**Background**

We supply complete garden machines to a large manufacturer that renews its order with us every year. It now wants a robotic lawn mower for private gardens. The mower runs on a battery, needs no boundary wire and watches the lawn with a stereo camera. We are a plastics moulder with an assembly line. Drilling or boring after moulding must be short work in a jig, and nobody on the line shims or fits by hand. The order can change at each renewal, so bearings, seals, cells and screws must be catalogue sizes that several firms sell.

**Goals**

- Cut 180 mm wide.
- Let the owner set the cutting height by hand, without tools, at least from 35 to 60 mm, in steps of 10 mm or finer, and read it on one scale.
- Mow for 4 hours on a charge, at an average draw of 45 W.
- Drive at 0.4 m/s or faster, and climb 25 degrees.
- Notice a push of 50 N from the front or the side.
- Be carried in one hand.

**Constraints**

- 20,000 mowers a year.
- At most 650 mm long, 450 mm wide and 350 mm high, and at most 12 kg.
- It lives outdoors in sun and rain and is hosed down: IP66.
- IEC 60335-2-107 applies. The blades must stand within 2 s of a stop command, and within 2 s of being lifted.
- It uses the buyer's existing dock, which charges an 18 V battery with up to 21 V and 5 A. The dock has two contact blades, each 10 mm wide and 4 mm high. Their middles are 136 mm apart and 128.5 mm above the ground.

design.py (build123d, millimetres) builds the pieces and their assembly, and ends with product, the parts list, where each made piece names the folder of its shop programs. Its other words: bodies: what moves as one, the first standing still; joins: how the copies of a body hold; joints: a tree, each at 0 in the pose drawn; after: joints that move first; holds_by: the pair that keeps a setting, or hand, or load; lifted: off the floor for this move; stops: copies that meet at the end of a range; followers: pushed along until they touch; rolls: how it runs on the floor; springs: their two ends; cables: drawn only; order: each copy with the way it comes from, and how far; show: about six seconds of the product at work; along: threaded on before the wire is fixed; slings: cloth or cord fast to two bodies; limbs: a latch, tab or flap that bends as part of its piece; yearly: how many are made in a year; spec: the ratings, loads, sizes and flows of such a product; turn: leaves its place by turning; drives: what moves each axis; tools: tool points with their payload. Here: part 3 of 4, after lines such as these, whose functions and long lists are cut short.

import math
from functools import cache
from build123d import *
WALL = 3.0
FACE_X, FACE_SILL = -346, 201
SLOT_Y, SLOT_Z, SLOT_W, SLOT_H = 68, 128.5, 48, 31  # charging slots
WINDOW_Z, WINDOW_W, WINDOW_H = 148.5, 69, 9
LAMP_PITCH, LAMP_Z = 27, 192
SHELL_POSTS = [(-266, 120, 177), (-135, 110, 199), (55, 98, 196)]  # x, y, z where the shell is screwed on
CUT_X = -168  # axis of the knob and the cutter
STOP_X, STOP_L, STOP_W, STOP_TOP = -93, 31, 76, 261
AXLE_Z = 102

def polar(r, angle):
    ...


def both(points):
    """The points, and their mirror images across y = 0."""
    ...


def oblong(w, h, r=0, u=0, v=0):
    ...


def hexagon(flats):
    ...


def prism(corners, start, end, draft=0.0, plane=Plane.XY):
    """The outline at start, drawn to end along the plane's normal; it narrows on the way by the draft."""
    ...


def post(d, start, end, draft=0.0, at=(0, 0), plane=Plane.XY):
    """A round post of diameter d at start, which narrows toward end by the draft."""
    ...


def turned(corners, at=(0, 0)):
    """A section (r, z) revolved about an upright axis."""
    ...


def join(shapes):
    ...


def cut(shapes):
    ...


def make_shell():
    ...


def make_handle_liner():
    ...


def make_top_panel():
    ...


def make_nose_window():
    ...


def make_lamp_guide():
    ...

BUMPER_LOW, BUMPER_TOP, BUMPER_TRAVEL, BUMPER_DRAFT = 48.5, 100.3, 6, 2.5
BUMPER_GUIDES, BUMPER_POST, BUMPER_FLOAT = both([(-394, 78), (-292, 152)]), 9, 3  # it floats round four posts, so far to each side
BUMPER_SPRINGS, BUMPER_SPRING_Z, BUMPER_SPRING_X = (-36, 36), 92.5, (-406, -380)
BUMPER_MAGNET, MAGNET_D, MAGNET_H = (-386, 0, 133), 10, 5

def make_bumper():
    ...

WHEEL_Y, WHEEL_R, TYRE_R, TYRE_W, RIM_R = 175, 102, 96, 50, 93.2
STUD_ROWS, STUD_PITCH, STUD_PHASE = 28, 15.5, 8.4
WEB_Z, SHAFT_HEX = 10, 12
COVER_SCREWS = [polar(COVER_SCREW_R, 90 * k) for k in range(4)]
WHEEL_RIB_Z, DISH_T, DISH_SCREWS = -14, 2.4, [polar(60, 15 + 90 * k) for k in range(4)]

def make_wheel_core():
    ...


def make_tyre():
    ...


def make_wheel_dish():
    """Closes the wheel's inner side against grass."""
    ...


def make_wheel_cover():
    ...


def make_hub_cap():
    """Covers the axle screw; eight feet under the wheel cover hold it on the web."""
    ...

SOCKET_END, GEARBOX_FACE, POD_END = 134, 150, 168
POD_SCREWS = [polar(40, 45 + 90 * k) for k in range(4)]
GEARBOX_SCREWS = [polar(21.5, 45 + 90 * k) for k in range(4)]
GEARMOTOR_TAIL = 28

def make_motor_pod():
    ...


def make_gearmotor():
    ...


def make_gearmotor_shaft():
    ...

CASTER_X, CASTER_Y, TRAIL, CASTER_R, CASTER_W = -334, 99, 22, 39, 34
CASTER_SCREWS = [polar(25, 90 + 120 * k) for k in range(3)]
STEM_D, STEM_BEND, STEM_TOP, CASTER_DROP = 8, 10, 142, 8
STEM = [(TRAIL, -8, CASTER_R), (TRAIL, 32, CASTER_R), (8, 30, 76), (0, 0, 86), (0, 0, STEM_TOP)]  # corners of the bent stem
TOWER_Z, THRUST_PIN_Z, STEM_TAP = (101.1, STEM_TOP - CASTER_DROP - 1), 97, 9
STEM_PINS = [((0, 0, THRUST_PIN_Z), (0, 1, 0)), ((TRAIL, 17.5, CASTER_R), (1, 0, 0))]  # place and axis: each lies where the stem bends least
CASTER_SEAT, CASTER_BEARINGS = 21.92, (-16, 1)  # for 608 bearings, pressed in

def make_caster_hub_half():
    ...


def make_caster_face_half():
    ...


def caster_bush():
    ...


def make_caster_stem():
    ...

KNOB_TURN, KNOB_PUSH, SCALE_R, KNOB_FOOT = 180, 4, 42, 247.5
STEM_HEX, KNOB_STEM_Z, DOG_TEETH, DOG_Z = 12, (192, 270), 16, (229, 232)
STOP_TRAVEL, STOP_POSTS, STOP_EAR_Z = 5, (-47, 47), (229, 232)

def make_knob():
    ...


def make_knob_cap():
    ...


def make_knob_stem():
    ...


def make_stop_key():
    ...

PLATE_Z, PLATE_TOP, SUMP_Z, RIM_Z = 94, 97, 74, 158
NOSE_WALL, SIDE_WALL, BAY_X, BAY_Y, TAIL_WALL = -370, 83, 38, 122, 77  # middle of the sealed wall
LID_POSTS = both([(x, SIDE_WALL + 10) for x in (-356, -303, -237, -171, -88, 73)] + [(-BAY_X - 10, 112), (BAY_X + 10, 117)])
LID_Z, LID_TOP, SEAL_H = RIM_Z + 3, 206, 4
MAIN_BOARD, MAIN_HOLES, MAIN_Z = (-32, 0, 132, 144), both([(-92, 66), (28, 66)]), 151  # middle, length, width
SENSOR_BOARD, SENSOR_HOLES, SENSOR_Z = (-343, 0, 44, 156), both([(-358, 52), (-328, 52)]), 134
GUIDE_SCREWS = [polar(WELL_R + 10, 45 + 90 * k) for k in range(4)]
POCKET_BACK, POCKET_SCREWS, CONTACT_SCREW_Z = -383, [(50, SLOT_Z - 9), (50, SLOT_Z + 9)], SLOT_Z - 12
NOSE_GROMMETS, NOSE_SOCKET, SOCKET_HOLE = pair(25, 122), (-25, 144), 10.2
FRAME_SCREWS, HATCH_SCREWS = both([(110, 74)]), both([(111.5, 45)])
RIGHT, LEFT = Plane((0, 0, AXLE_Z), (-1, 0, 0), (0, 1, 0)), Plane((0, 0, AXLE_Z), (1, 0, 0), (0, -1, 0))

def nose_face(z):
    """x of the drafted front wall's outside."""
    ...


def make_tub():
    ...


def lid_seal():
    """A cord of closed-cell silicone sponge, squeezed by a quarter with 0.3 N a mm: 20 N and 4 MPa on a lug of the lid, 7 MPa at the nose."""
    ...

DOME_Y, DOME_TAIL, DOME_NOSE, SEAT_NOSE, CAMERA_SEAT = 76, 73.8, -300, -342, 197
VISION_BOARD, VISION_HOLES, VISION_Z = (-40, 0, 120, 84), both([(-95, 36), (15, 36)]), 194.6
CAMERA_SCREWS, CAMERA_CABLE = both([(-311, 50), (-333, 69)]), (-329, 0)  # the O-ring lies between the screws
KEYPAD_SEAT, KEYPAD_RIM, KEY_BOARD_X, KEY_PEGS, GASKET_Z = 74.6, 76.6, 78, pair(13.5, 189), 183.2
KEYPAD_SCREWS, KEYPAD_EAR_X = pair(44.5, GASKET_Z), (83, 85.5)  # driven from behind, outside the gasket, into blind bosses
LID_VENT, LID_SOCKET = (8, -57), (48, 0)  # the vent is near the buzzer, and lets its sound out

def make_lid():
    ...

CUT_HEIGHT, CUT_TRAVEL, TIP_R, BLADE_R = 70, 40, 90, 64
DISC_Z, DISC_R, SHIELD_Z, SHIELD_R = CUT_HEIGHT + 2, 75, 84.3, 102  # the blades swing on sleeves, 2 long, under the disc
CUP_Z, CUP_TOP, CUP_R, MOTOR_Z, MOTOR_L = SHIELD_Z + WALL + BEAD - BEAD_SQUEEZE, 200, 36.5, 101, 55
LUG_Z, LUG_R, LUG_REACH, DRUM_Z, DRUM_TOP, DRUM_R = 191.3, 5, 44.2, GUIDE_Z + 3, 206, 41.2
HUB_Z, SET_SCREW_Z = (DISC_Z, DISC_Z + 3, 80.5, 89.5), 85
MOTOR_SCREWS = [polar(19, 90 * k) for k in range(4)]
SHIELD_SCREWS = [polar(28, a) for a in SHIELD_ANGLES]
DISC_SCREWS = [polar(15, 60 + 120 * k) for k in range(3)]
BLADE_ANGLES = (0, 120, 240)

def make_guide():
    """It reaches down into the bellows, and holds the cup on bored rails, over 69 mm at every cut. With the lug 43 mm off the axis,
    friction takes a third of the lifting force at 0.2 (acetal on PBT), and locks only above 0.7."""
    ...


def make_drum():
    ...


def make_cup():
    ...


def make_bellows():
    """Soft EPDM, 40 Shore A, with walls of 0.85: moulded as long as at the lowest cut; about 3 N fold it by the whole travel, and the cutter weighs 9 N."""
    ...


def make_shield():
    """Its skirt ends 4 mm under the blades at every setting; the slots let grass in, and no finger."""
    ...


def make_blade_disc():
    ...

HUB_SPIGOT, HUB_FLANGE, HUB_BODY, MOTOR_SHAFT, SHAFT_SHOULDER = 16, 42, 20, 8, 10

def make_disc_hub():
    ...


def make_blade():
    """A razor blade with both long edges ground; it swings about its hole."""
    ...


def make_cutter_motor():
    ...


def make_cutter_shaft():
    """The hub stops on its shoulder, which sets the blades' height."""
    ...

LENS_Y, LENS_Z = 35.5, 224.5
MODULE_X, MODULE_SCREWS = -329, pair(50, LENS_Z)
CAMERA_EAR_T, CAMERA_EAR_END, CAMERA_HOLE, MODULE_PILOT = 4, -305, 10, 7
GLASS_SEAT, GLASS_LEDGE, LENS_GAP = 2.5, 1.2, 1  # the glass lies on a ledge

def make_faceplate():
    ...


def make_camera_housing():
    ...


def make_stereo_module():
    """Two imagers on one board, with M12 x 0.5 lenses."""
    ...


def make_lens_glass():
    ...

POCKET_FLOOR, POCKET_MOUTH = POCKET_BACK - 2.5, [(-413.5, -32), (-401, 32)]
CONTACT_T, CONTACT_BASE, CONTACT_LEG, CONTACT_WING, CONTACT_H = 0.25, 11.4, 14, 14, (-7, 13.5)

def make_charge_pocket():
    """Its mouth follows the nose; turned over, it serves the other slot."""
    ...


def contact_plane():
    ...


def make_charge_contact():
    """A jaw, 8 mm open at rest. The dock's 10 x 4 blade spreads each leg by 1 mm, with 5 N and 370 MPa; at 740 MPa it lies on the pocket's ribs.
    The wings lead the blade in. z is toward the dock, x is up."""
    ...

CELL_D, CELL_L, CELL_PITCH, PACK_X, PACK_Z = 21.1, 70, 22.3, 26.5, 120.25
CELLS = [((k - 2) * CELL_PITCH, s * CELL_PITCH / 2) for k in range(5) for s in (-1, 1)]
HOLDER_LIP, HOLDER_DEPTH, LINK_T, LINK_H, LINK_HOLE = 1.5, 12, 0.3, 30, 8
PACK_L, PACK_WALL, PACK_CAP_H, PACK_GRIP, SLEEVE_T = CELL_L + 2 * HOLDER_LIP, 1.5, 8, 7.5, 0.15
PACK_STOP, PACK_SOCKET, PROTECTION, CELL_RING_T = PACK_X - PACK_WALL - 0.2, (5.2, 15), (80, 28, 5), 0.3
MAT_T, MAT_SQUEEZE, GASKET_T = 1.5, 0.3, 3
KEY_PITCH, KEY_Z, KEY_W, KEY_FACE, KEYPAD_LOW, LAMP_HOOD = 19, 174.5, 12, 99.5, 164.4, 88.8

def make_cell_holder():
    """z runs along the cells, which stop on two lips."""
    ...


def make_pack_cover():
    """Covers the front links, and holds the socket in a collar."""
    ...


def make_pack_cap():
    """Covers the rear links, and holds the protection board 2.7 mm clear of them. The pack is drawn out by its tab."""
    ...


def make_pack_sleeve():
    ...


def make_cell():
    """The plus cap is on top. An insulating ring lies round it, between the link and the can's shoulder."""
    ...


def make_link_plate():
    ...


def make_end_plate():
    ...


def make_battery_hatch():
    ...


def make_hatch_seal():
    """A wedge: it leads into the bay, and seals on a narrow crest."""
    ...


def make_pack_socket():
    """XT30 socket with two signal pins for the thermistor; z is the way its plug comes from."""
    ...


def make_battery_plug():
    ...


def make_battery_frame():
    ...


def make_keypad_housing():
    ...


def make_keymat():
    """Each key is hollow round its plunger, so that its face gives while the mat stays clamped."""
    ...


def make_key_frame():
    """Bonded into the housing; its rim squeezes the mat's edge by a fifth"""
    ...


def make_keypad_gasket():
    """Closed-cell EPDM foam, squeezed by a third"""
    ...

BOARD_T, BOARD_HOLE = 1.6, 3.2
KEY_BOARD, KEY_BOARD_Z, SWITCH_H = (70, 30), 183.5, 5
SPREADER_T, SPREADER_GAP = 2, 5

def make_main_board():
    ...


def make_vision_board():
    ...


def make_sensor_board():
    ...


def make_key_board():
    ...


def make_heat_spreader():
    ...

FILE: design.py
# ---------------------------------------------------------------- springs and standard parts

SPRINGS = {  # wire, outside, active coils, free and fitted length
    "Bumper spring": (0.8, 8, 9, 34, BUMPER_SPRING_X[1] - BUMPER_SPRING_X[0]),
    "Knob spring": (1.4, 19, 4, 30, DOG_Z[0] - 3 - DRUM_TOP),
    "Stop spring": (0.7, 11, 5, 32, STOP_EAR_Z[0] - LID_TOP)}


def ring(bore, outside, height, start=0.0):
    with BuildPart() as part:
        with BuildSketch(Plane.XY.offset(start)):
            Circle(outside / 2)
            if bore:
                Circle(bore / 2, mode=Mode.SUBTRACT)
        extrude(amount=height)
    return part.part


def spring(name):
    wire, outside, _, _, fitted = SPRINGS[name]
    return ring(outside - 2 * wire, outside, fitted)


def make_bumper_spring():
    return spring("Bumper spring")


def make_knob_spring():
    return spring("Knob spring")


def make_stop_spring():
    return spring("Stop spring")


def screw(d, length, head, height, pointed=False):
    """Bears on z = 0; thread-forming screws are pointed and have a cross recess, the others a hexagon socket."""
    tip = [(0.1 * d, -length), (d / 2, 0.8 * d - length)] if pointed else [(0.39 * d, -length), (d / 2, 0.12 * d - length)]
    with BuildPart() as part:
        join(turned([(0, -length), *tip, (d / 2, 0), (head / 2, 0), (head / 2, 0.55 * height), (0.33 * head, height), (0, height)]))
        if pointed:
            cut([prism(oblong(a * head, b * head), height, 0.45 * height) for a, b in ((0.5, 0.12), (0.12, 0.5))])
        else:
            cut(prism(hexagon(0.62 * d), height, 0.4 * height))
    return part.part


def tapping(d, length):
    return screw(d, length, 1.9 * d, 0.83 * d, True)


def o_ring(bore, cord):
    with BuildPart() as part:
        Torus((bore + cord) / 2, cord / 2)
    return part.part


def lip_seal(bore, outside, width):
    with BuildPart() as part:
        join(turned([(bore / 2 + 0.8, 0), (outside / 2, 0), (outside / 2, width), (outside / 2 - 1.4, width), (outside / 2 - 1.4, 1.6), (bore / 2 + 1.8, 1.6), (bore / 2 + 1.8, width - 1.5), (bore / 2, width - 2.5)]))
    return part.part


def panel_socket():
    """M8 socket with an M10 x 0.75 body; its flange and O-ring lie on z = 0."""
    with BuildPart() as part:
        join(turned([(0, -7), (5, -7), (5, 0), (7, 0), (7, 2), (4, 2), (4, 8), (0, 8)]))
    return part.part


def angled_plug():
    """It is screwed onto the panel socket; its lead leaves along x."""
    with BuildPart() as part:
        join([turned([(4, 3), (5, 3), (5, 10), (4.2, 10), (4.2, 17, 2), (0, 17), (0, 8), (4, 8)]), post(6, 0, 14, 3, (0, 13.5), Plane.YZ)])
    return part.part


def grommet(lip):
    """Conical sealing grommet for a 10 mm hole and a 3 mm cable; its flange lies on z = 0, and its lip snaps behind the wall."""
    with BuildPart() as part:
        join(turned([(1.5, -5.4), (4.6, -5.4), (lip, -3.7), (5.55, -3.4), (5.55, 0), (7, 0), (7, 1.5), (3.1, 6), (1.5, 6)]))
    return part.part


def slab(length, width, height, radius=1.0):
    with BuildPart() as part:
        with BuildSketch():
            RectangleRounded(length, width, radius)
        extrude(amount=height)
    return part.part


def placed(plane, at, z, flip=False):
    """A place on a plane; flipped, a screw points along the plane's normal."""
    return plane.location * Pos(at[0], at[1], z) * Rot(180 if flip else 0, 0, 0)

# Where the plugs sit on the boards, from their middles.
MAIN_PLUGS = {"battery": (-55, 0), "cutter": (-55, 30), "cutter sensors": (-57, 50), "charge": (-55, -22), "nose": (-56, -44), "left wheel": (8, -63), "right wheel": (8, 63),
              "vision": (58, 26), "keys": (58, -6), "rain": (58, -36), "thermistor": (-61, 12)}
VISION_PLUGS = {"main": (50, 0), "camera": (-48, 18), "satellites": (-47, 7), "radio": (-48, -20), "Wi-Fi": (39, -14)}
SENSOR_PLUGS = {"main": (13, 0), "lamp": (-12, 26)}
KEY_PLUG = (0, -5)
MAIN_PLACE, SENSOR_PLACE = Pos(MAIN_BOARD[0], 0, MAIN_Z), Pos(SENSOR_BOARD[0], 0, SENSOR_Z)
VISION_PLACE = Pos(VISION_BOARD[0], 0, VISION_Z) * Rot(180, 0, 0)
KEY_PLACE = placed(Plane.YZ, (0, KEY_BOARD_Z), KEY_BOARD_X)
COMPUTER, COMPUTER_H = (40, 40), 3.6
ANTENNA_X, WIFI_ANTENNA, RAIN_SENSOR = -262, (52, 45), (31, 0, 227.89)

if __name__ == "__main__":
    FLAT, WALLS = Plane.XY, Plane.YZ
    sides = [LEFT, RIGHT]
    wheels = [side.offset(WHEEL_Y) for side in sides]
    casters = [Pos(CASTER_X, y) for y in (-CASTER_Y, CASTER_Y)]
    rollers = [Plane((CASTER_X + TRAIL, y, CASTER_R), (1, 0, 0), (0, -1, 0)) for y in (-CASTER_Y, CASTER_Y)]
    column = FLAT.shift_origin((CUT_X, 0, 0))
    cutter = column.offset(-CUT_TRAVEL)
    axis, lowered, stop = column.location, cutter.location, Pos(STOP_X, 0)
    blades = [lowered * Rot(0, 0, a) * Pos(BLADE_R, 0) for a in BLADE_ANGLES]
    pack = Plane((PACK_X, 0, PACK_Z), (0, 1, 0), (1, 0, 0))
    cells = [placed(pack, p, HOLDER_LIP + CELL_L * (k // 2 % 2), k // 2 % 2) for k, p in enumerate(CELLS)]  # every other pair is turned round
    nose_wall = 2 * (NOSE_WALL - nose_face(NOSE_SOCKET[1])) + 0.06
    sockets = [(placed(WALLS, NOSE_SOCKET, NOSE_WALL - nose_wall / 2, True) * Rot(0, 0, 180), nose_wall), (placed(FLAT, LID_SOCKET, LID_TOP) * Rot(0, 0, -90), WALL)]  # place, and the wall there
    spreader_z = VISION_Z - BOARD_T - SPREADER_GAP - SPREADER_T

    long_screw, short_screw, small_screw, small_long_screw = tapping(4.2, 16), tapping(4.2, 13), tapping(2.9, 9.5), tapping(2.9, 16)
    middle_screw, module_screw = tapping(2.9, 13), tapping(2.9, 6.5)
    cap_screw, button_screw, axle_screw = screw(4, 10, 7, 4), screw(4, 8, 7.6, 2.2), screw(5, 12, 9.5, 2.75)
    magnet_screw = screw(4, 14, 7.6, 2.2)
    blade_screw, blade_sleeve = screw(4, 10, 9.4, 2.2), ring(4.3, 6, DISC_Z - CUT_HEIGHT)
    shaft_seal, pod_ring = lip_seal(15, 26, 7), o_ring(56, 2)
    wheel_inner, wheel_outer = ring(15, 19.2, 7), ring(19.3, 28, 7)
    caster_inner, caster_outer = ring(8, 12.5, 7), ring(12.6, 22, 7)
    spring_pin, magnet = ring(1.8, 3, 12, -6), ring(0, MAGNET_D, MAGNET_H)
    sealing_washer, wall_grommet = ring(4.5, 7, 1), grommet(6.3)
    socket_place = placed(pack, (CELL_PITCH / 2, 0), -PACK_WALL, True)
    wide_washer, bumper_washer, insert = ring(4.3, 16, 1.2), ring(4.3, 25, 1.2), ring(4, 5, 8, -8)
    cell_ring, sensor_socket, socket_nut, sensor_plug = ring(11, CELL_D - 0.5, CELL_RING_T, CELL_L - CELL_RING_T), panel_socket(), ring(10, 14, 2.5, -2.5), angled_plug()

    assembly = Compound(children=[
        Pos() * make_tub(),  # Tub-1
        Pos() * lid_seal(),  # Lid seal-1
        Pos() * make_lid(),  # Lid-1
        *[placed(FLAT, p, LID_Z + WALL) * long_screw for p in LID_POSTS],  # Lid screw
        placed(FLAT, LID_VENT, LID_TOP) * ring(0, 19, 0.3),  # Vent-1
        *[placed(WALLS, p, nose_face(p[1]), True) * wall_grommet for p in NOSE_GROMMETS],  # Grommet
        *[place * sensor_socket for place, _ in sockets],  # Sensor socket
        *[place * Pos(0, 0, -wall) * socket_nut for place, wall in sockets],  # Socket nut
        *[place * sensor_plug for place, _ in sockets],  # Sensor plug

        Pos() * make_shell(),  # Shell-1
        Pos() * make_handle_liner(),  # Handle liner-1
        Pos() * make_top_panel(),  # Top panel-1
        Pos() * make_nose_window(),  # Nose window-1
        Pos(-417.1, 0, WINDOW_Z) * Rot(0, 90, 0) * slab(7, 22, 6),  # Dock sensor-1
        *[Pos(94.4 - 0.7 * abs(k), k * LAMP_PITCH, LAMP_Z) * make_lamp_guide() for k in (-1, 0, 1)],  # Lamp guide
        Pos(*RAIN_SENSOR) * Rot(0, 181, 0) * slab(16, 40, 0.4),  # Rain sensor-1
        *[placed(FLAT, p, p[2] - WALL, True) * long_screw for p in both(SHELL_POSTS)],  # Shell screw

        Pos() * make_bumper(),  # Bumper-1
        Pos(*BUMPER_MAGNET) * magnet,  # Bumper magnet-1
        *[placed(WALLS, (y, BUMPER_SPRING_Z), BUMPER_SPRING_X[0]) * make_bumper_spring() for y in BUMPER_SPRINGS],  # Bumper spring
        *[placed(FLAT, p, BUMPER_TOP + 0.4) * bumper_washer for p in BUMPER_GUIDES],  # Bumper washer
        *[placed(FLAT, p, BUMPER_TOP + 1.6) * short_screw for p in BUMPER_GUIDES],  # Bumper screw

        *[Pos(0, s * SLOT_Y, SLOT_Z) * Rot(90 - 90 * s, 0, 0) * make_charge_pocket() for s in (-1, 1)],  # Charge pocket
        *[placed(WALLS, (s * y, z), POCKET_FLOOR, True) * small_screw for s in (-1, 1) for y, z in POCKET_SCREWS],  # Pocket screw
        *[Pos(0, y, SLOT_Z) * contact_plane().location * make_charge_contact() for y in (-SLOT_Y, SLOT_Y)],  # Charge contact
        *[placed(WALLS, (y, CONTACT_SCREW_Z), POCKET_FLOOR - CONTACT_T, True) * small_screw for y in (-SLOT_Y, SLOT_Y)],  # Contact screw

        *[side.location * make_motor_pod() for side in sides],  # Motor pod
        *[side.location * make_gearmotor() for side in sides],  # Gearmotor
        *[side.location * make_gearmotor_shaft() for side in sides],  # Gearmotor shaft
        *[placed(side, p, GEARBOX_FACE + 3.5) * sealing_washer for side in sides for p in GEARBOX_SCREWS],  # Gearbox washer
        *[placed(side, p, GEARBOX_FACE + 4.5) * cap_screw for side in sides for p in GEARBOX_SCREWS],  # Gearbox screw
        *[placed(side, (0, 0), GEARBOX_FACE) * wheel_outer for side in sides],  # Wheel bearing outer ring
        *[placed(side, (0, 0), GEARBOX_FACE) * wheel_inner for side in sides],  # Wheel bearing inner ring
        *[placed(side, (0, 0), POD_END - 7) * shaft_seal for side in sides],  # Wheel seal
        *[placed(side, (0, 0), SOCKET_END + 0.75) * pod_ring for side in sides],  # Pod ring
        *[placed(side, p, SOCKET_END + 3.5) * short_screw for side in sides for p in POD_SCREWS],  # Pod screw
        *[wheel.location * make_wheel_core() for wheel in wheels],  # Wheel core
        *[wheel.location * Rot(0, 0, STUD_PHASE) * make_tyre() for wheel in wheels],  # Tyre
        *[wheel.location * make_wheel_dish() for wheel in wheels],  # Wheel dish
        *[placed(wheel, p, WHEEL_RIB_Z - DISH_T, True) * small_screw for wheel in wheels for p in DISH_SCREWS],  # Dish screw
        *[placed(wheel, (0, 0), WEB_Z + WALL) * ring(5.3, 15, 1) for wheel in wheels],  # Axle washer
        *[placed(wheel, (0, 0), WEB_Z + WALL + 1) * axle_screw for wheel in wheels],  # Axle screw
        *[wheel.location * make_hub_cap() for wheel in wheels],  # Hub cap
        *[wheel.location * make_wheel_cover() for wheel in wheels],  # Wheel cover
        *[placed(wheel, p, 22.2) * small_screw for wheel in wheels for p in COVER_SCREWS],  # Cover screw

        *[caster * place * caster_bush() for caster in casters for place in (Pos(0, 0, TOWER_Z[0]), Pos(0, 0, TOWER_Z[1]) * Rot(180, 0, 0))],  # Caster bush
        *[caster * make_caster_stem() for caster in casters],  # Caster stem
        *[caster * Plane(at, z_dir=way).location * spring_pin for caster in casters for at, way in STEM_PINS],  # Stem pin
        *[caster * Pos(0, 0, THRUST_PIN_Z + 1.5) * ring(8.4, 16, 1.6) for caster in casters],  # Thrust washer
        *[caster * Pos(0, 0, STEM_TOP) * wide_washer for caster in casters],  # Stem washer
        *[caster * Pos(0, 0, STEM_TOP + 1.2) * ring(5, 20, 5) for caster in casters],  # Lift magnet
        *[caster * Pos(0, 0, STEM_TOP + 6.2) * magnet_screw for caster in casters],  # Magnet screw
        *[roller.location * make_caster_hub_half() for roller in rollers],  # Caster hub half
        *[roller.location * make_caster_face_half() for roller in rollers],  # Caster face half
        *[placed(roller, p, 12) * small_screw for roller in rollers for p in CASTER_SCREWS],  # Caster screw
        *[placed(roller, (0, 0), z) * caster_outer for roller in rollers for z in CASTER_BEARINGS],  # Caster bearing outer ring
        *[placed(roller, (0, 0), z) * caster_inner for roller in rollers for z in CASTER_BEARINGS],  # Caster bearing inner ring
        *[placed(roller, (0, 0), -9) * ring(8.2, 11, 10) for roller in rollers],  # Caster spacer
        *[placed(roller, (0, 0), 8) * ring(4.3, 12, 1) for roller in rollers],  # Caster washer
        *[placed(roller, (0, 0), 9) * button_screw for roller in rollers],  # Caster axle screw

        axis * make_bellows(),  # Bellows-1
        axis * make_guide(),  # Guide-1
        *[placed(column, p, DRUM_Z) * long_screw for p in GUIDE_SCREWS],  # Guide screw
        axis * make_drum(),  # Drum-1
        lowered * make_cup(),  # Cup-1
        lowered * make_cutter_motor(),  # Cutter motor-1
        lowered * make_cutter_shaft(),  # Cutter shaft-1
        *[placed(cutter, p, MOTOR_Z - WALL, True) * sealing_washer for p in MOTOR_SCREWS],  # Motor washer
        *[placed(cutter, p, MOTOR_Z - WALL - 1, True) * cap_screw for p in MOTOR_SCREWS],  # Motor screw
        placed(cutter, (0, 0), MOTOR_Z - WALL, True) * lip_seal(SHAFT_SHOULDER, 22, 7),  # Cutter seal-1
        lowered * make_shield(),  # Shield-1
        *[placed(cutter, p, SHIELD_Z, True) * middle_screw for p in SHIELD_SCREWS],  # Shield screw
        lowered * make_disc_hub(),  # Disc hub-1
        lowered * placed(WALLS, (0, SET_SCREW_Z), 9.3) * ring(0, 4, 6, -6),  # Set screw-1
        lowered * make_blade_disc(),  # Blade disc-1
        *[placed(cutter, p, DISC_Z, True) * button_screw for p in DISC_SCREWS],  # Disc screw
        *[blade * Pos(0, 0, DISC_Z) * Rot(180, 0, 0) * insert for blade in blades],  # Blade insert
        *[blade * Pos(0, 0, CUT_HEIGHT) * make_blade() for blade in blades],  # Blade
        *[blade * Pos(0, 0, CUT_HEIGHT) * blade_sleeve for blade in blades],  # Blade sleeve
        *[blade * Pos(0, 0, CUT_HEIGHT) * Rot(180, 0, 0) * blade_screw for blade in blades],  # Blade screw

        placed(column, (0, 0), DRUM_TOP) * make_knob_spring(),  # Knob spring-1
        axis * make_knob_stem(),  # Knob stem-1
        placed(column, (0, 0), DOG_Z[1] + 3) * shaft_seal,  # Stem seal-1
        axis * make_knob(),  # Knob-1
        placed(column, (0, 0), KNOB_STEM_Z[1] + 2.5) * long_screw,  # Knob screw-1
        axis * make_knob_cap(),  # Knob cap-1

        stop * make_stop_key(),  # Stop key-1
        stop * Pos(0, 0, LID_TOP + STOP_TRAVEL) * magnet,  # Stop magnet-1
        *[stop * Pos(0, y, LID_TOP) * make_stop_spring() for y in STOP_POSTS],  # Stop spring
        *[stop * Pos(0, y, STOP_EAR_Z[1]) * ring(3.7, 11, 0.8) for y in STOP_POSTS],  # Stop washer
        *[stop * Pos(0, y, STOP_EAR_Z[1] + 0.8) * small_screw for y in STOP_POSTS],  # Stop screw

        Pos() * make_camera_housing(),  # Camera housing-1
        placed(FLAT, CAMERA_CABLE, CAMERA_SEAT - 0.75) * o_ring(14, 2),  # Camera ring-1
        placed(FLAT, CAMERA_CABLE, CAMERA_SEAT + 2.7) * grommet(5.65),  # Camera grommet-1
        *[placed(FLAT, p, CAMERA_SEAT + CAMERA_EAR_T + 0.19) * middle_screw for p in CAMERA_SCREWS],  # Camera screw
        Pos() * make_stereo_module(),  # Stereo module-1
        *[placed(WALLS, p, MODULE_X - 1.6, True) * module_screw for p in MODULE_SCREWS],  # Module screw
        Pos() * make_faceplate(),  # Faceplate-1
        *[placed(WALLS, (y, LENS_Z), FACE_X + GLASS_SEAT, True) * make_lens_glass() for y in (-LENS_Y, LENS_Y)],  # Lens glass

        MAIN_PLACE * make_main_board(),  # Main board-1
        SENSOR_PLACE * make_sensor_board(),  # Sensor board-1
        *[placed(FLAT, p, z + BOARD_T) * small_screw for holes, z in ((MAIN_HOLES, MAIN_Z), (SENSOR_HOLES, SENSOR_Z)) for p in holes],  # Board screw
        VISION_PLACE * make_vision_board(),  # Vision board-1
        VISION_PLACE * Pos(0, 0, BOARD_T) * slab(*COMPUTER, COMPUTER_H),  # Computing module-1
        VISION_PLACE * Pos(0, 0, BOARD_T + COMPUTER_H) * slab(30, 30, SPREADER_GAP - COMPUTER_H + 0.1),  # Thermal pad-1
        *[placed(FLAT, p, spreader_z + SPREADER_T) * ring(3.2, 6, SPREADER_GAP) for p in VISION_HOLES],  # Spacer
        Pos(VISION_BOARD[0], 0, spreader_z) * make_heat_spreader(),  # Heat spreader-1
        *[placed(FLAT, p, spreader_z, True) * small_long_screw for p in VISION_HOLES],  # Vision screw
        placed(FLAT, (ANTENNA_X, 0), LID_TOP - WALL, True) * slab(50, 50, 10, 6),  # Satellite antenna-1
        placed(FLAT, (ANTENNA_X, 50), LID_TOP - WALL, True) * slab(56, 14, 0.6),  # Radio antenna-1
        placed(FLAT, WIFI_ANTENNA, LID_TOP - WALL, True) * slab(10, 40, 0.6),  # Wi-Fi antenna-1

        KEY_PLACE * make_key_board(),  # Key board-1
        Pos() * make_keymat(),  # Keymat-1
        *[Pos(LAMP_HOOD - 2.8, k * LAMP_PITCH, LAMP_Z) * make_lamp_guide() for k in (-1, 0, 1)],  # Lamp window
        Pos() * make_key_frame(),  # Key frame-1
        placed(WALLS, (0, GASKET_Z), (KEYPAD_SEAT + KEYPAD_RIM - GASKET_T) / 2) * make_keypad_gasket(),  # Keypad gasket-1
        Pos() * make_keypad_housing(),  # Keypad housing-1
        *[placed(WALLS, p, KEYPAD_EAR_X[1]) * small_screw for p in KEYPAD_SCREWS],  # Keypad screw

        *[place * make_cell_holder() for place in (pack.location, placed(pack, (0, 0), PACK_L, True))],  # Cell holder
        *[place * make_cell() for place in cells],  # Cell
        *[place * cell_ring for place in cells],  # Cell ring
        *[placed(pack, (k * CELL_PITCH, 0), z) * make_link_plate() for k, z in ((-0.5, HOLDER_LIP - LINK_T), (1.5, HOLDER_LIP - LINK_T), (-1.5, HOLDER_LIP + CELL_L), (0.5, HOLDER_LIP + CELL_L))],  # Link plate
        *[placed(pack, (k * CELL_PITCH, 0), z) * make_end_plate() for k, z in ((-2, HOLDER_LIP - LINK_T), (2, HOLDER_LIP + CELL_L))],  # End plate
        placed(pack, (0, 0), PACK_L + PACK_CAP_H - PACK_WALL, True) * slab(*PROTECTION),  # Protection board-1
        placed(pack, (0, 0), 0, True) * make_pack_cover(),  # Pack cover-1
        placed(pack, (0, 0), PACK_L) * make_pack_cap(),  # Pack cap-1
        pack.location * make_pack_sleeve(),  # Pack sleeve-1
        socket_place * make_pack_socket(),  # Pack socket-1
        socket_place * make_battery_plug(),  # Battery plug-1
        Pos() * make_battery_frame(),  # Battery frame-1
        *[placed(FLAT, p, PLATE_Z, True) * middle_screw for p in FRAME_SCREWS],  # Frame screw
        Pos() * make_battery_hatch(),  # Battery hatch-1
        Pos() * make_hatch_seal(),  # Hatch seal-1
        *[placed(FLAT, p, PLATE_Z, True) * small_screw for p in HATCH_SCREWS],  # Hatch screw
    ])


# ---------------------------------------------------------------- the product

UP, DOWN, FRONT, REAR = [0, 0, 1], [0, 0, -1], [-1, 0, 0], [1, 0, 0]
GREY, BLACK = "#c9ccd0 plastic", "#1c1c1e plastic"
STAINLESS = {"material": "stainless steel", "finish": "stainless steel"}


def made(name, material, finish, **more):
    return {name: {"folder": name.lower().replace(" ", "_"), "material": material, "finish": finish, **more}}


def bought(size, *names, **more):
    return {name: {"bought": size, **more} for name in names}


def tapped(d, pitch, start, end, male=False):
    return {"male": male, "d": d, "pitch": pitch, "from": list(start), "to": list(end)}


def copies(name, first, last=None):
    return [f"{name}-{k}" for k in range(first, (last or first) + 1)]


def share(name, side, each=1):
    """The copies that belong to the left (1) or the right (2) side."""
    return copies(name, each * (side - 1) + 1, each * side)


def put(names, way=None, travel=20):
    return {"put": [names] if isinstance(names, str) else names, **({"from": way, "travel": travel} if way else {})}


def group(name, *steps):
    return {"group": name, "steps": list(steps)}


def drive_steps(n, out):
    """A tube backs the bearing's inner ring through the seal's empty seat while the shaft is pressed in; the seal follows over the hexagon."""
    into = [-v for v in out]
    return [group(f"drive {n}", put(f"Motor pod-{n}"), put([f"Wheel bearing outer ring-{n}", f"Wheel bearing inner ring-{n}"], into, 30),
                  put([f"Gearmotor-{n}", f"Gearmotor shaft-{n}"], into, 60), put(share("Gearbox washer", n, 4), out, 20), put(share("Gearbox screw", n, 4), out, 20),
                  put(f"Wheel seal-{n}", out, 28), put(f"Pod ring-{n}", into, 115)),
            put(f"@drive {n}", out, 115), put(share("Pod screw", n, 4), out, 20)]


def wheel_steps(n, out):
    into = [-v for v in out]
    return [group(f"wheel {n}", put(f"Wheel core-{n}"), {"put": [f"Tyre-{n}"], "in_place": "poured"},  # injected round the core
                  put(f"Wheel dish-{n}", into, 14), put(share("Dish screw", n, 4), into)),
            put(f"@wheel {n}", out, 60), put(f"Axle washer-{n}", out), put(f"Axle screw-{n}", out, 30),
            put(f"Hub cap-{n}", out), put(f"Wheel cover-{n}", out), put(share("Cover screw", n, 4), out)]


def caster_steps(n):
    face, back = [0, -1, 0], [0, 1, 0]
    near, far = ([f"Caster bearing {which} ring-{2 * n - k}" for which in ("outer", "inner")] for k in (1, 0))
    return [put(f"Caster bush-{2 * n - 1}", DOWN, 25), put(f"Caster bush-{2 * n}", UP, 15),
            group(f"caster {n}", put(f"Caster stem-{n}"), put(f"Stem pin-{2 * n - 1}", face, 14), put(f"Stem pin-{2 * n}", REAR, 14),
                  group(f"hub {n}", put(f"Caster hub half-{n}"), put(near, back, 12), put(f"Caster spacer-{n}", face, 22), put(far, face, 12)),
                  put(f"@hub {n}", face, 30), put(f"Caster washer-{n}", face, 10), put(f"Caster axle screw-{n}", face, 14), put(f"Caster face half-{n}", face, 16),
                  put(share("Caster screw", n, 3), face, 16), put(f"Thrust washer-{n}", UP, 48)),
            put(f"@caster {n}", DOWN, 60), put(f"Stem washer-{n}", UP), put(f"Lift magnet-{n}", UP), put(f"Magnet screw-{n}", UP, 25)]


def plug(place, at, way=1):
    """A cable's end in its socket; way is 1 where it arrives, -1 where it starts."""
    foot, top = ((place * Pos(*at, z)).position for z in (BOARD_T, BOARD_T + 1))
    return ["chassis", [round(v, 1) for v in foot], [round(way * v) for v in foot - top]]


def via(*points, on="chassis"):
    return [[on, list(p[:3]), list(p[3:])] for p in points]


def cable(d, colour, *parts):
    return {"d": d, "finish": f"{colour} rubber", "through": [p for part in parts for p in (part if isinstance(part[0], list) else [part])]}


def main(name, way=1):
    return plug(MAIN_PLACE, MAIN_PLUGS[name], way)


def vision(name, way=1):
    return plug(VISION_PLACE, VISION_PLUGS[name], way)


SIDES = ((1, "left", -1), (2, "right", 1))
WHEEL_MOTOR = "planetary gear motor 42 mm, 18 V, 120:1, 45 rpm, 4.5 N m, with Hall encoder and 12 mm hexagon shaft"
CUTTER_MOTOR = "brushless motor 57 mm, 18 V, 60 W, 3000 rpm, with Hall sensors"
LEAD_Y, KEY_TILT = CELL_PITCH / 2, 5
PLATE_X, PACK_END, PROTECTION_X = PACK_X + HOLDER_LIP - LINK_T, PACK_X + HOLDER_LIP + CELL_L + LINK_T, PACK_X + PACK_L + PACK_CAP_H - PACK_WALL - PROTECTION[2]
MOTOR_TOP, LUG_NOW = MOTOR_Z + MOTOR_L - CUT_TRAVEL, LUG_Z - CUT_TRAVEL
BATTERY_WAY = [(PACK_X - PACK_WALL - 19.7, LEAD_Y, PACK_Z, -1, 0, 0), (-30, LEAD_Y, 121, -1, 0, 0), (-47, 30, 122, 0, 1, 0), (-47, 54, 123, 0, 1, 0), (-64, 71, 124, -1, 0, 0), (-81, 54, 125, 0, -1, 0),
               (-81, 2, 127, 0, -1, 0), (-97, -16, 131, -1, 0, 0.5)]
SENSOR_SOCKET = "M8 panel socket, 3 poles, IP67, with O-ring, M10 x 0.75 nut and leads"

product = {
    "name": "Robotic lawn mower",
    "yearly": 20000,
    "pieces": {
        # The nose window is tinted grey and passes infrared
        **made("Shell", "ASA", GREY), **made("Handle liner", "ASA", GREY), **made("Top panel", "ASA", "#0b0b0c plastic"),
        **made("Nose window", "PC", "#a9abad plastic"), **made("Lamp guide", "PC", "clear"), **made("Bumper", "ASA", "#2b2b2d plastic"),
        **made("Tub", "PP-GF30", BLACK), **made("Lid", "ABS", "#3a3c40 plastic"),
        **made("Charge pocket", "ABS", BLACK), **made("Charge contact", "stainless spring steel 301", "stainless steel", flexible=True),
        **made("Motor pod", "PA6-GF30", BLACK), **made("Wheel core", "PP-GF30", BLACK), **made("Tyre", "TPE", "#2a2a2b rubber"),
        **made("Wheel cover", "ASA", "#bfc1c4 plastic"), **made("Hub cap", "ASA", BLACK), **made("Wheel dish", "PP-GF30", "#2a2a2b plastic"),
        **made("Caster hub half", "PA6-GF30", BLACK), **made("Caster face half", "PA6-GF30", BLACK),
        **made("Caster stem", "stainless steel 304", "stainless steel", threads=[tapped(4, 0.7, STEM[-1], (0, 0, STEM_TOP - STEM_TAP)), tapped(4, 0.7, STEM[0], (TRAIL, STEM[0][1] + STEM_TAP, CASTER_R))]),
        **made("Bellows", "rubber EPDM", "black rubber"), **made("Guide", "acetal (POM)", "#4a4d52 plastic"), **made("Drum", "PA6", "white plastic"),
        **made("Cup", "PBT-GF30", BLACK), **made("Shield", "PP", BLACK), **made("Blade disc", "PA6-GF30", "#303032 plastic"),
        **made("Disc hub", "aluminium 6061-T6", "aluminium", threads=[tapped(4, 0.7, (HUB_BODY / 2, 0, SET_SCREW_Z), (MOTOR_SHAFT / 2, 0, SET_SCREW_Z)), *(tapped(4, 0.7, (*p, HUB_Z[1]), (*p, HUB_Z[2])) for p in DISC_SCREWS)]),
        **made("Blade", "stainless steel 420", "stainless steel"),
        **made("Knob", "ASA", BLACK), **made("Knob cap", "ASA", "#29292b plastic"), **made("Knob stem", "PA6-GF30", "#4a4d52 plastic"), **made("Stop key", "PC-ABS", "#e8321e plastic"),
        **made("Camera housing", "aluminium A380", "aluminium"), **made("Faceplate", "PC", "#202022 plastic"),
        **made("Main board", "FR4", "green"), **made("Vision board", "FR4", "green"), **made("Sensor board", "FR4", "green"), **made("Key board", "FR4", "green"),
        **made("Heat spreader", "aluminium 5052-H32", "aluminium"), **made("Keypad housing", "PC", "#34383b plastic"), **made("Keymat", "silicone", "#8f9294 rubber"),
        **made("Lamp window", "PC", "clear", folder="lamp_guide"), **made("Key frame", "PC", "#34383b plastic"), **made("Keypad gasket", "foam", "black rubber"),
        **made("Cell holder", "PC-ABS V0", BLACK), **made("Pack cover", "PC-ABS V0", BLACK), **made("Pack cap", "PC-ABS V0", BLACK),
        **made("Link plate", "steel DC01", "nickel"), **made("End plate", "steel DC01", "nickel"),
        **made("Battery frame", "ASA", "#2b2b2d plastic"), **made("Battery hatch", "ASA", "#333436 plastic"), **made("Hatch seal", "silicone", "white rubber"),
        **{name: made(name, "stainless steel 304", "stainless steel")[name] for name in SPRINGS},

        **bought("TAPPING 4.2x16", "Lid screw", "Shell screw", "Guide screw", "Knob screw"), **bought("TAPPING 4.2x13", "Bumper screw", "Pod screw"),
        **bought("TAPPING 2.9x9.5", "Stop screw", "Board screw", "Hatch screw", "Keypad screw"), **bought("TAPPING 2.9x9.5", "Contact screw", **STAINLESS),
        **bought("TAPPING 2.9x9.5", "Cover screw", "Dish screw", "Caster screw", "Pocket screw", material="stainless steel", finish="blackened steel"),
        **bought("TAPPING 2.9x13", "Shield screw", "Frame screw", "Camera screw"), **bought("TAPPING 2.9x16", "Vision screw"), **bought("TAPPING 2.9x6.5", "Module screw"),
        **bought("ISO4762 M4x10", "Gearbox screw", "Motor screw", **STAINLESS), **bought("ISO7380 M4x8", "Caster axle screw", "Disc screw", **STAINLESS),
        **bought("ISO7380 M4x14", "Magnet screw", **STAINLESS), **bought("ISO7380 M5x12", "Axle screw", **STAINLESS), **bought("ISO4026 M4x6", "Set screw", **STAINLESS),
        **bought("INSERT M4x8", "Blade insert"), **bought("ISO7089 M8", "Thrust washer", **STAINLESS),
        **bought("MAGNET 10x5", "Bumper magnet", "Stop magnet"), **bought("ORING 56x2", "Pod ring"), **bought("ORING 14x2", "Camera ring"),
        **bought("bonded seal M4, 4.5 x 7 x 1, nitrile", "Gearbox washer", "Motor washer", **STAINLESS),
        **bought("XT30 (2+2) socket, 15 A", "Pack socket", material="PA6", finish="#f2c200 plastic", grams=2), **bought("XT30 (2+2) plug, 15 A", "Battery plug", material="PA6", finish="#f2c200 plastic", grams=2),
        **bought("self-adhesive insulating ring for 21700 cells, fish paper 0.3", "Cell ring", material="card", finish="#5f8f6a plastic"),
        **bought("heat-shrink sleeve for battery packs, PVC 0.15", "Pack sleeve", material="PVC", finish="#2f6fd0 plastic"),
        **bought(SENSOR_SOCKET, "Sensor socket", material="brass", finish="nickel", grams=5, threads=[tapped(10, 0.75, (0, 0, 0), (0, 0, -7), True), tapped(8, 1, (0, 0, 2), (0, 0, 8), True)]),
        **bought("panel nut M10 x 0.75", "Socket nut", material="brass", finish="nickel", threads=[tapped(10, 0.75, (0, 0, 0), (0, 0, -2.5))]),
        **bought("M8 angled plug, 3 poles, IP67, moulded on the sensor's lead", "Sensor plug", material="TPU", finish="black plastic", grams=4, threads=[tapped(8, 1, (0, 0, 3), (0, 0, 8))]),
        **bought("BEARING 6902", "Wheel bearing outer ring", "Wheel bearing inner ring"), **bought("ball bearing 608-2RS, 8 x 22 x 7", "Caster bearing outer ring", "Caster bearing inner ring", material="steel", finish="steel"),
        **bought("penny washer M4 x 16", "Stem washer", **STAINLESS), **bought("penny washer M4 x 25", "Bumper washer", **STAINLESS),
        **bought("large washer ISO 7093 M5", "Axle washer", **STAINLESS),
        **bought("large washer ISO 7093 M4", "Caster washer", **STAINLESS),
        **bought("large washer ISO 7093 M3.5", "Stop washer", **STAINLESS),
        **bought("spring pin ISO 8752 3 x 12", "Stem pin", **STAINLESS),
        **bought("spacer sleeve 8.2 x 11 x 10", "Caster spacer", material="aluminium", finish="aluminium"),
        **bought("spacer sleeve 3.2 x 6 x 5", "Spacer", material="PA6", finish="white plastic"),
        **bought("spacer sleeve 4.3 x 6 x 2", "Blade sleeve", **STAINLESS),
        **bought("flanged button screw ISO 7380-2 M4 x 10", "Blade screw", threads=[tapped(4, 0.7, (0, 0, -2), (0, 0, -10), True)], **STAINLESS),
        **bought("flanged plastic bush 8 x 10 x 9.5, flange 15 x 1", "Caster bush", material="acetal (POM)", finish="white plastic"),
        **bought("closed-cell silicone sponge cord 4 x 4, 1336 mm, joined to a ring", "Lid seal", material="foam", finish="white rubber"),

        **bought("ring magnet 20 x 5 x 5, neodymium", "Lift magnet", material="steel", finish="nickel", grams=11),
        **bought("radial shaft seal 15 x 26 x 7, NBR", "Wheel seal", "Stem seal", material="rubber NBR", finish="black rubber", grams=6),
        **bought("radial shaft seal 10 x 22 x 7, NBR", "Cutter seal", material="rubber NBR", finish="black rubber", grams=5),
        **bought("conical sealing grommet for a 10 mm hole and a 3 mm cable, EPDM", "Grommet", material="rubber EPDM", finish="grey rubber"),
        **bought("push-in grommet for a 10 mm hole and a 3 mm cable, EPDM", "Camera grommet", material="rubber EPDM", finish="grey rubber"),
        **bought("self-adhesive acoustic membrane vent on a polyester backing, 19 mm", "Vent", material="PET", finish="white plastic"),
        **bought("capacitive rain sensor foil 16 x 40, self-adhesive, 3.3 V, with a lead of 0.3 m", "Rain sensor", material="PET", finish="#c98a2b plastic"),
        **bought(WHEEL_MOTOR, "Gearmotor", material="steel", finish="steel", grams=720, threads=[tapped(4, 0.7, (*p, GEARBOX_FACE), (*p, GEARBOX_FACE - 8)) for p in GEARBOX_SCREWS]),
        **bought(WHEEL_MOTOR, "Gearmotor shaft", material="steel", finish="steel", grams=57, threads=[tapped(5, 0.8, (0, 0, WHEEL_Y + WEB_Z), (0, 0, WHEEL_Y - 4))]),
        **bought(CUTTER_MOTOR, "Cutter motor", material="aluminium", finish="aluminium", grams=570, threads=[tapped(4, 0.7, (*p, MOTOR_Z), (*p, MOTOR_Z + 8)) for p in MOTOR_SCREWS]),
        **bought(CUTTER_MOTOR, "Cutter shaft", material="steel", finish="steel"),
        **bought("lithium-ion cell 21700, 3.6 V 5 Ah", "Cell", material="steel", finish="#2f6fd0 plastic", grams=70),
        **bought("battery protection board 5S 20 A with thermistor", "Protection board", material="FR4", finish="green plastic", grams=22),
        **bought("stereo camera module, two M12 lenses, USB, 5 V 1.5 W", "Stereo module", material="FR4", finish="black plastic", grams=28),
        **bought("coated cover glass 14 mm", "Lens glass", material="glass", finish="#1b2a55 plastic"),
        **bought("vision computing module 40 x 40 with Wi-Fi, 3.3 V 4 W", "Computing module", material="FR4", finish="steel", grams=14),
        **bought("thermal pad 30 x 30 x 1.5", "Thermal pad", material="silicone", finish="#7fa6d8 rubber"),
        **bought("active dual-band satellite patch antenna on its ground plane, 50 x 50", "Satellite antenna", material="ceramic", finish="#d9cdb0 plastic", grams=55),
        **bought("flexible 915 MHz antenna, self-adhesive", "Radio antenna", material="PET", finish="black plastic", grams=1),
        **bought("flexible 2.4 GHz antenna, self-adhesive", "Wi-Fi antenna", material="PET", finish="black plastic", grams=1),
        **bought("potted infrared dock sensor with lamp, 3.3 V, with a lead of 0.3 m", "Dock sensor", material="PC", finish="black plastic", grams=2)},

    "bodies": {
        "chassis": ["Tub-1"],
        **{f"{side} wheel": [*(f"{name}-{n}" for name in ("Gearmotor shaft", "Wheel bearing inner ring", "Wheel core", "Tyre", "Axle washer", "Axle screw", "Hub cap", "Wheel cover", "Wheel dish")),
                             *share("Cover screw", n, 4), *share("Dish screw", n, 4)] for n, side, _ in SIDES},
        **{f"{side} caster": [*(f"{name}-{n}" for name in ("Caster stem", "Thrust washer", "Stem washer", "Lift magnet", "Magnet screw", "Caster spacer", "Caster washer", "Caster axle screw")),
                              *share("Stem pin", n, 2), *share("Caster bearing inner ring", n, 2)] for n, side, _ in SIDES},
        **{f"{side} caster wheel": [f"Caster hub half-{n}", f"Caster face half-{n}", *share("Caster screw", n, 3), *share("Caster bearing outer ring", n, 2)] for n, side, _ in SIDES},
        "bumper": ["Bumper-1", "Bumper magnet-1"],
        "stop key": ["Stop key-1", "Stop magnet-1"],
        "drum": ["Drum-1"],
        "knob": ["Knob stem-1", "Knob-1", "Knob screw-1", "Knob cap-1"],
        "cutter": ["Cup-1", "Cutter motor-1", "Cutter seal-1", "Shield-1", "Bellows-1", *copies("Motor washer", 1, 4), *copies("Motor screw", 1, 4), *copies("Shield screw", 1, len(SHIELD_SCREWS))],
        "disc": ["Cutter shaft-1", "Disc hub-1", "Set screw-1", "Blade disc-1", *copies("Disc screw", 1, 3), *copies("Blade insert", 1, 3), *copies("Blade sleeve", 1, 3), *copies("Blade screw", 1, 3)],
        **{f"blade {n}": [f"Blade-{n}"] for n in (1, 2, 3)}},

    # The cell links are blanked, nickel plated, and then spot welded to the cells. Glue on a screw is thread lock. The pack's sleeve is shrunk on.
    # The blade inserts are knurled, and are pressed in hot
    "joins": [
        ["Handle liner-1", "Shell-1", "glue"], ["Top panel-1", "Shell-1", "glue"], ["Nose window-1", "Shell-1", "glue"], ["Dock sensor-1", "Nose window-1", "glue"],
        *([name, "Shell-1", "glue"] for name in copies("Lamp guide", 1, 3)), *([name, "Keypad housing-1", "glue"] for name in copies("Lamp window", 1, 3)), ["Rain sensor-1", "Shell-1", "glue"],
        ["Vent-1", "Lid-1", "glue"], *([name, "Tub-1", "press"] for name in copies("Grommet", 1, 2)), ["Camera grommet-1", "Camera housing-1", "press"], ["Stem seal-1", "Lid-1", "press"],
        ["Bumper magnet-1", "Bumper-1", "glue"], ["Stop magnet-1", "Stop key-1", "glue"], ["Knob cap-1", "Knob-1", "snap"], ["Cutter seal-1", "Cup-1", "press"],
        *([name, "Tub-1", "press"] for name in copies("Caster bush", 1, 4)), *([name, "Blade disc-1", "press"] for name in copies("Blade insert", 1, 3)),
        *(join for n in (1, 2) for join in (
            [f"Tyre-{n}", f"Wheel core-{n}", "overmould"], [f"Wheel seal-{n}", f"Motor pod-{n}", "press"], [f"Wheel bearing outer ring-{n}", f"Motor pod-{n}", "press"],
            [f"Wheel bearing inner ring-{n}", f"Gearmotor shaft-{n}", "press"], [f"Lens glass-{n}", "Faceplate-1", "glue"],
            *([name, f"Caster stem-{n}", "press"] for name in share("Stem pin", n, 2)), *([name, f"Caster hub half-{n}", "press"] for name in share("Caster bearing outer ring", n, 2)))),
        ["Faceplate-1", "Camera housing-1", "glue"], ["Computing module-1", "Vision board-1", "solder"], ["Thermal pad-1", "Computing module-1", "glue"],
        ["Satellite antenna-1", "Lid-1", "glue"], ["Radio antenna-1", "Lid-1", "glue"], ["Wi-Fi antenna-1", "Lid-1", "glue"], ["Key frame-1", "Keypad housing-1", "glue"], ["Hatch seal-1", "Battery hatch-1", "press"],
        *([plate, name, "weld"] for plate, first, last in (("End plate-1", 1, 2), ("Link plate-1", 3, 6), ("Link plate-2", 7, 10), ("Link plate-3", 1, 4), ("Link plate-4", 5, 8), ("End plate-2", 9, 10))
          for name in copies("Cell", first, last)),
        *([f"Cell-{k}", other, "glue"] for k in range(1, 11) for other in (f"Cell ring-{k}", "Cell holder-1", "Cell holder-2")), *(["Pack sleeve-1", name, "press"] for name in copies("Cell holder", 1, 2)),
        ["Pack cover-1", "Cell holder-1", "glue"], ["Pack cap-1", "Cell holder-2", "glue"], ["Protection board-1", "Pack cap-1", "glue"], ["Pack socket-1", "Pack cover-1", "glue"], ["Battery plug-1", "Pack socket-1", "press"],
        *([f"{name}-{n}", f"{into}-{n}", "glue"] for n in (1, 2) for name, into in (("Axle screw", "Gearmotor shaft"), ("Caster axle screw", "Caster stem"), ("Magnet screw", "Caster stem"))),
        *([name, f"Gearmotor-{n}", "glue"] for n in (1, 2) for name in share("Gearbox screw", n, 4)), *([name, "Cutter motor-1", "glue"] for name in copies("Motor screw", 1, 4)),
        *([name, "Disc hub-1", "glue"] for name in ("Set screw-1", *copies("Disc screw", 1, 3))), *([f"Blade screw-{n}", f"Blade insert-{n}", "glue"] for n in (1, 2, 3))],

    "joints": [
        *({"name": f"{side} wheel", "type": "hinge", "on": "chassis", "moves": f"{side} wheel", "at": [0, s * WHEEL_Y, AXLE_Z], "axis": [0, -1, 0]} for _, side, s in SIDES),
        *({"name": f"{side} caster", "type": "turn-slide", "on": "chassis", "moves": f"{side} caster", "at": [CASTER_X, s * CASTER_Y, sum(TOWER_Z) / 2], "axis": UP,
           "range": {"slide": [-CASTER_DROP, 0], "turn": [-180, 180]}, "lifted": True, "holds_by": "load"} for _, side, s in SIDES),
        *({"name": f"{side} caster wheel", "type": "hinge", "on": f"{side} caster", "moves": f"{side} caster wheel", "at": [CASTER_X + TRAIL, s * CASTER_Y, CASTER_R], "axis": [0, -1, 0]} for _, side, s in SIDES),
        # Struck off its middle, the bumper also swings by 1 degree, or shifts sideways
        {"name": "bumper", "type": "slide", "on": "chassis", "moves": "bumper", "at": [BUMPER_GUIDES[0][0], 0, BUMPER_TOP], "axis": REAR, "range": [0, BUMPER_TRAVEL]},
        {"name": "stop key", "type": "slide", "on": "chassis", "moves": "stop key", "at": [STOP_X, 0, STOP_EAR_Z[1]], "axis": DOWN, "range": [0, STOP_TRAVEL]},
        {"name": "height knob", "type": "hinge", "on": "chassis", "moves": "drum", "at": [CUT_X, 0, DRUM_Z], "axis": UP, "range": [0, KNOB_TURN], "after": {"knob push": KNOB_PUSH}, "holds_by": ["Knob stem-1", "Lid-1"]},
        {"name": "knob push", "type": "slide", "on": "drum", "moves": "knob", "at": [CUT_X, 0, DRUM_TOP], "axis": DOWN, "range": [0, KNOB_PUSH]},
        {"name": "cutter lift", "type": "slide", "on": "chassis", "moves": "cutter", "at": [CUT_X, 0, LUG_NOW], "axis": UP, "range": [0, CUT_TRAVEL]},
        {"name": "blade disc", "type": "hinge", "on": "cutter", "moves": "disc", "at": [CUT_X, 0, MOTOR_Z - CUT_TRAVEL], "axis": UP},
        *({"name": f"blade {n + 1}", "type": "hinge", "on": "disc", "moves": f"blade {n + 1}", "at": [CUT_X + polar(BLADE_R, a)[0], polar(BLADE_R, a)[1], CUT_HEIGHT - CUT_TRAVEL], "axis": UP} for n, a in enumerate(BLADE_ANGLES))],
    "followers": [{"joint": "cutter lift", "between": ["Cup-1", "Drum-1"], "toward": -1}],
    "stops": [
        *({"joint": "bumper", "at": at, "between": ["Bumper-1", "Tub-1"]} for at in (0, BUMPER_TRAVEL)),
        {"joint": "stop key", "at": 0, "between": ["Stop key-1", "Stop washer-1"]}, {"joint": "stop key", "at": STOP_TRAVEL, "between": ["Stop key-1", "Lid-1"]},
        {"joint": "knob push", "at": 0, "between": ["Knob stem-1", "Lid-1"]}, {"joint": "knob push", "at": KNOB_PUSH, "between": ["Knob-1", "Lid-1"]},
        *({"joint": "height knob", "at": at, "between": ["Drum-1", "Cup-1"]} for at in (0, KNOB_TURN))],
    "springs": [
        *({"copy": f"Bumper spring-{n + 1}", "from": ["chassis", [BUMPER_SPRING_X[1], y, BUMPER_SPRING_Z]], "to": ["bumper", [BUMPER_SPRING_X[0], y, BUMPER_SPRING_Z]]} for n, y in enumerate(BUMPER_SPRINGS)),
        *({"copy": f"Stop spring-{n + 1}", "from": ["chassis", [STOP_X, y, LID_TOP]], "to": ["stop key", [STOP_X, y, STOP_EAR_Z[0]]]} for n, y in enumerate(STOP_POSTS)),
        {"copy": "Knob spring-1", "from": ["drum", [CUT_X, 0, DRUM_TOP]], "to": ["knob", [CUT_X, 0, DOG_Z[0] - 3]]}],
    "limbs": [{"name": f"key {k + 1}", "of": "Keymat-1", "box": [[KEY_BOARD_X, y - 6.5, KEY_Z - 6.5], [KEY_FACE + 6, y + 6.5, KEY_Z + 6.5]], "at": [KEY_FACE + 1.5, y, KEY_Z + 7], "axis": [0, 1, 0], "range": [0, KEY_TILT]}
              for k, y in enumerate(KEY_PITCH * (k - 1.5) for k in range(4))],
    "slings": [["Bellows-1", "chassis", "cutter"]],
    "rolls": {"along": FRONT, "wheels": [*([f"{side} wheel", f"Tyre-{n}"] for n, side, _ in SIDES), *([f"{side} caster wheel", f"Caster hub half-{n}"] for n, side, _ in SIDES)]},
    "drives": [
        *({"joint": f"{side} wheel", "by": [f"Gearmotor-{n}", f"Gearmotor shaft-{n}"], "rated": 4.5, "peak": 7.5, "speed": 270} for n, side, _ in SIDES),
        {"joint": "blade disc", "by": ["Cutter motor-1", "Cutter shaft-1"], "rated": 0.19, "peak": 0.45, "speed": 18000}],
    "tools": [{"on": "Blade disc-1", "at": [CUT_X, 0, CUT_HEIGHT - CUT_TRAVEL], "payload_kg": 0}],

    # Rails: VBAT, 18 V (21 V full) from the 5S2P pack through its protection board and a 15 A fuse; VM, VBAT behind the stop switch, 15 A at the peak;
    #   VCUT, VM behind the blade switch, 8 A; VWHEEL, VM behind a shunt, 7.2 A; VLOGIC, from the power switch or the dock, 1 A, and from it 5 V 3 A and 3.3 V 0.5 A;
    #   21 V 5 A from the dock's contacts through a fuse, the charge switch, a shunt and a diode.
    # Power: key 1 closes the power switch, and the controller holds it until the key is held again, or the pack is low. Off, every rail but VBAT is dead,
    #   blades and wheels are braked, and the pack gives 25 uA. On the dock the electronics run from the dock; the controller ends the charge by the shunt and the pack's thermistor.
    # Wheel motors (2.1 A, 3.6 A at the peak) and their encoders: one DRV8871 each, a six-core cable each. A bridge brakes its wheel by shorting the windings.
    # Wheel brake: whenever the stop switch is open and the bridges have no supply, four transistors that the pack holds on keep both motors shorted.
    # Cutter motor (4 A, 8 A at the peak): three half bridges, a three-core cable; its Hall sensors, a five-core cable beside it.
    # Blade brake: whenever the blade switch is open, three transistors short the windings through 0.47 ohm each. They need neither controller nor bridges.
    #   10 A and 0.47 N m at first stop the disc (3.5e-4 kg m2, 3000 rpm) in 0.9 s; 2 s are allowed.
    # Stop key: two linear Hall sensors on the vision board see 11 mT at rest and 26 mT pressed. Above 17.5 mT, or under 4.5 mT (a lost magnet), comparators
    #   clear two flip-flops on the main board, which only key 2, start, sets again. One opens the blade switch at once, the other the stop switch 0.5 s later, when the wheels are braked.
    # Lift (4 to 11 mT) and bumper (2.6 to 6 mT): linear Hall sensors on the sensor board; nose cable. When both casters drop, the blade switch is opened by the comparators and by the controller.
    #   One caster alone drops on any uneven lawn: the controller opens the switch if it stays down for 5 s, or if the inertial sensor sees its corner rise.
    #   Lifted by its handle, the mower pitches while both wheels lose their load: the controller sees that by the inertial sensor and the wheels' shunt, and opens it too.
    # The lift magnets and the bumper's are set in with their north pole down, the stop key's with its north pole up
    # Dock sensor: sensor board. Rain sensor: main board. Each has a plug on the hull's outside, and a loop that lets the shell hang 230 mm higher.
    # Camera: USB cable to the vision board; three antennas on coaxial leads. Keys and lamps: a cable of their own. The cables from the lid have loops that let it hang 125 mm higher.
    # The charge leads are spot welded to their contacts. The pack's minus and two taps run through it to the protection board, and its output back to the socket;
    #   the battery cable and the thermistor's pair have a loop, so that their plug comes out with the pack.
    "cables": [
        cable(5, "red", via((PROTECTION_X, LEAD_Y, PACK_Z, -1, 0, 0), (PACK_X - PACK_WALL, LEAD_Y, PACK_Z, -1, 0, 0))),
        *(cable(d, colour, via((PLATE_X, y + edge, PACK_Z, 1, 0, 0), (PLATE_X + 20, y, PACK_Z, 1, 0, 0), (PROTECTION_X, y, PACK_Z, 1, 0, 0)))
          for d, colour, y, edge in ((2.2, "black", -3 * LEAD_Y, -2.6), (1.2, "white", -LEAD_Y, -3), (1.2, "white", 3 * LEAD_Y, 3))),
        *(cable(d, colour, via((PACK_END, y, PACK_Z, 1, 0, 0), (PROTECTION_X, y, PACK_Z, 1, 0, 0))) for d, colour, y in ((1.2, "white", -CELL_PITCH), (1.2, "white", 0), (2.2, "red", 38.6))),
        cable(5, "red", via(*BATTERY_WAY, (-112, -18, 156, 0, 0, 1), (-101, -7, 176, 1, 0.5, 0)), main("battery")),
        cable(2, "white", via(*((x, y, z + 4, *way) for x, y, z, *way in BATTERY_WAY), (-107, -13, 156, 0, 0.2, 1), (-101, 3, 168, 0.5, 1, 0)), main("thermistor")),
        *(cable(4.5, "blue", via((0, s * GEARMOTOR_TAIL, AXLE_Z + 10, 0, -s, 0), (-4, s * 15, 126, 0, 0, 1), (-10, s * 32, 140, 0, s, 0), (-18, s * 80, 134, 0, s, 0), (-24, s * 97, 146, 0, 0, 1),
                                 (-24, s * 80, 157, 0, -s, 0.1)), ["chassis", main(f"{side} wheel")[1], [0, -s, -1]]) for _, side, s in SIDES),
        cable(4, "yellow", via((CUT_X + 10, 0, MOTOR_TOP, 0, 0, 1), (CUT_X + 32, 0, LUG_NOW, 1, 0, 0), (CUT_X + 48, 0, LUG_NOW, 1, 0, 0), on="cutter"), via((-107, 15, 170, 0.3, 0.6, 1), (-96, 27, 182, 1, 0.4, 0)), main("cutter")),
        cable(3, "black", via((CUT_X + 6, 0, MOTOR_TOP, 0, 0, 1), (CUT_X + 32, 0, LUG_NOW + 4, 1, 0, 0), (CUT_X + 48, 0, LUG_NOW + 4, 1, 0, 0), on="cutter"), via((-111, 20, 174, 0, 1, 0.8), (-101, 42, 180, 0.8, 1, 0)), main("cutter sensors")),
        *(cable(3, colour, via((POCKET_FLOOR, s * SLOT_Y, SLOT_Z, 1, 0, 0), (-375.5, s * 56, SLOT_Z, 0, -s, 0), (-379, s * 41, 129, -0.6, -s, 0), (-386, s * 31, 127, 0, -s, -0.8),
                               (-379, s * 25, 122, 1, 0, 0), (-362, s * 25, 122, 1, 0, 0), (-310, -34 + 4 * s, 116, 1, -0.6, 0), (-240, -72 + 2 * s, 128, 1, 0, 0), (-150, -72 + 2 * s, 134, 1, 0, 0.1), (-106, -36 + 2 * s, 160, 0.4, 0.4, 1), (-94, -24 + 2 * s, 172, 1, 0.4, 0)),
                plug(MAIN_PLACE, (MAIN_PLUGS["charge"][0], MAIN_PLUGS["charge"][1] + 2 * s))) for s, colour in ((-1, "red"), (1, "black"))),
        cable(4, "grey", plug(SENSOR_PLACE, SENSOR_PLUGS["main"], -1), via((-314, -8, 154, 1, -0.5, 0), (-240, -66, 144, 1, 0, 0), (-150, -66, 146, 1, 0, 0.1), (-102, -48, 172, 1, 0.3, 0)), main("nose")),
        cable(3, "black", via((-411.2, -6, WINDOW_Z, 1, 0, 0), (-400, 8, 152, 0, 1, 0.2), (-399, 60, 156, 0.1, 1, 0), (-388, 74, 156, 1, 0, 0), (-379, 60, 158, 0, -1, 0), (-381, 0, 164, 0, -1, 0), (-379, -70, 160, 0, -1, 0),
                              (-388, -82, 157, -1, 0, 0), (-397, -70, 155, 0, 1, 0), (-388, -46, 152, 0.3, 1, -0.3), (-385, NOSE_SOCKET[0] - 14, NOSE_SOCKET[1], 0, 1, 0))),
        cable(3, "black", via((-364.4, *NOSE_SOCKET, 1, 0, 0), (-353, -13, 150, 0, 1, 0.4), (-355, 15, 153, 0, 1, 0)), plug(SENSOR_PLACE, SENSOR_PLUGS["lamp"])),
        cable(4, "grey", vision("main", -1), via((2, 12, 176, -1, 1, -0.2), (-56, 32, 174, -1, 0.2, 0), (-72, 48, 174, 0, 1, 0), (-56, 63, 174, 1, 0, 0), (0, 62, 174, 1, 0, 0), (24, 42, 172, 0.3, -1, -0.3)), main("vision")),
        cable(3, "black", via((MODULE_X, 0, LENS_Z - 8, 1, 0, -1), (*CAMERA_CABLE, CAMERA_SEAT + 10, 0, 0, -1), (*CAMERA_CABLE, CAMERA_SEAT - 5, 0, 0, -1), (-300, -14, 176, 1, -0.4, 0), (-210, -58, 186, 1, 0, 0),
                                (-140, -56, 184, 1, 0.3, -0.1), (-96, -21, 177, 1, 0.6, 0)), vision("camera")),
        cable(1.4, "grey", via((ANTENNA_X + 25, 10, 198, 1, 0, 0), (-190, 55, 196, 1, 0.2, 0), (-130, 46, 192, 1, -0.8, -0.2), (-92, 16, 186, 1, -0.4, 0)), vision("satellites")),
        cable(1.2, "black", via((ANTENNA_X + 28, 50, 202.6, 1, 0, -0.2), (-180, 60, 198, 1, 0, 0), (-124, 48, 194, 1, -0.8, -0.2), (-100, 24, 187, 1, -0.6, 0)), vision("radio")),
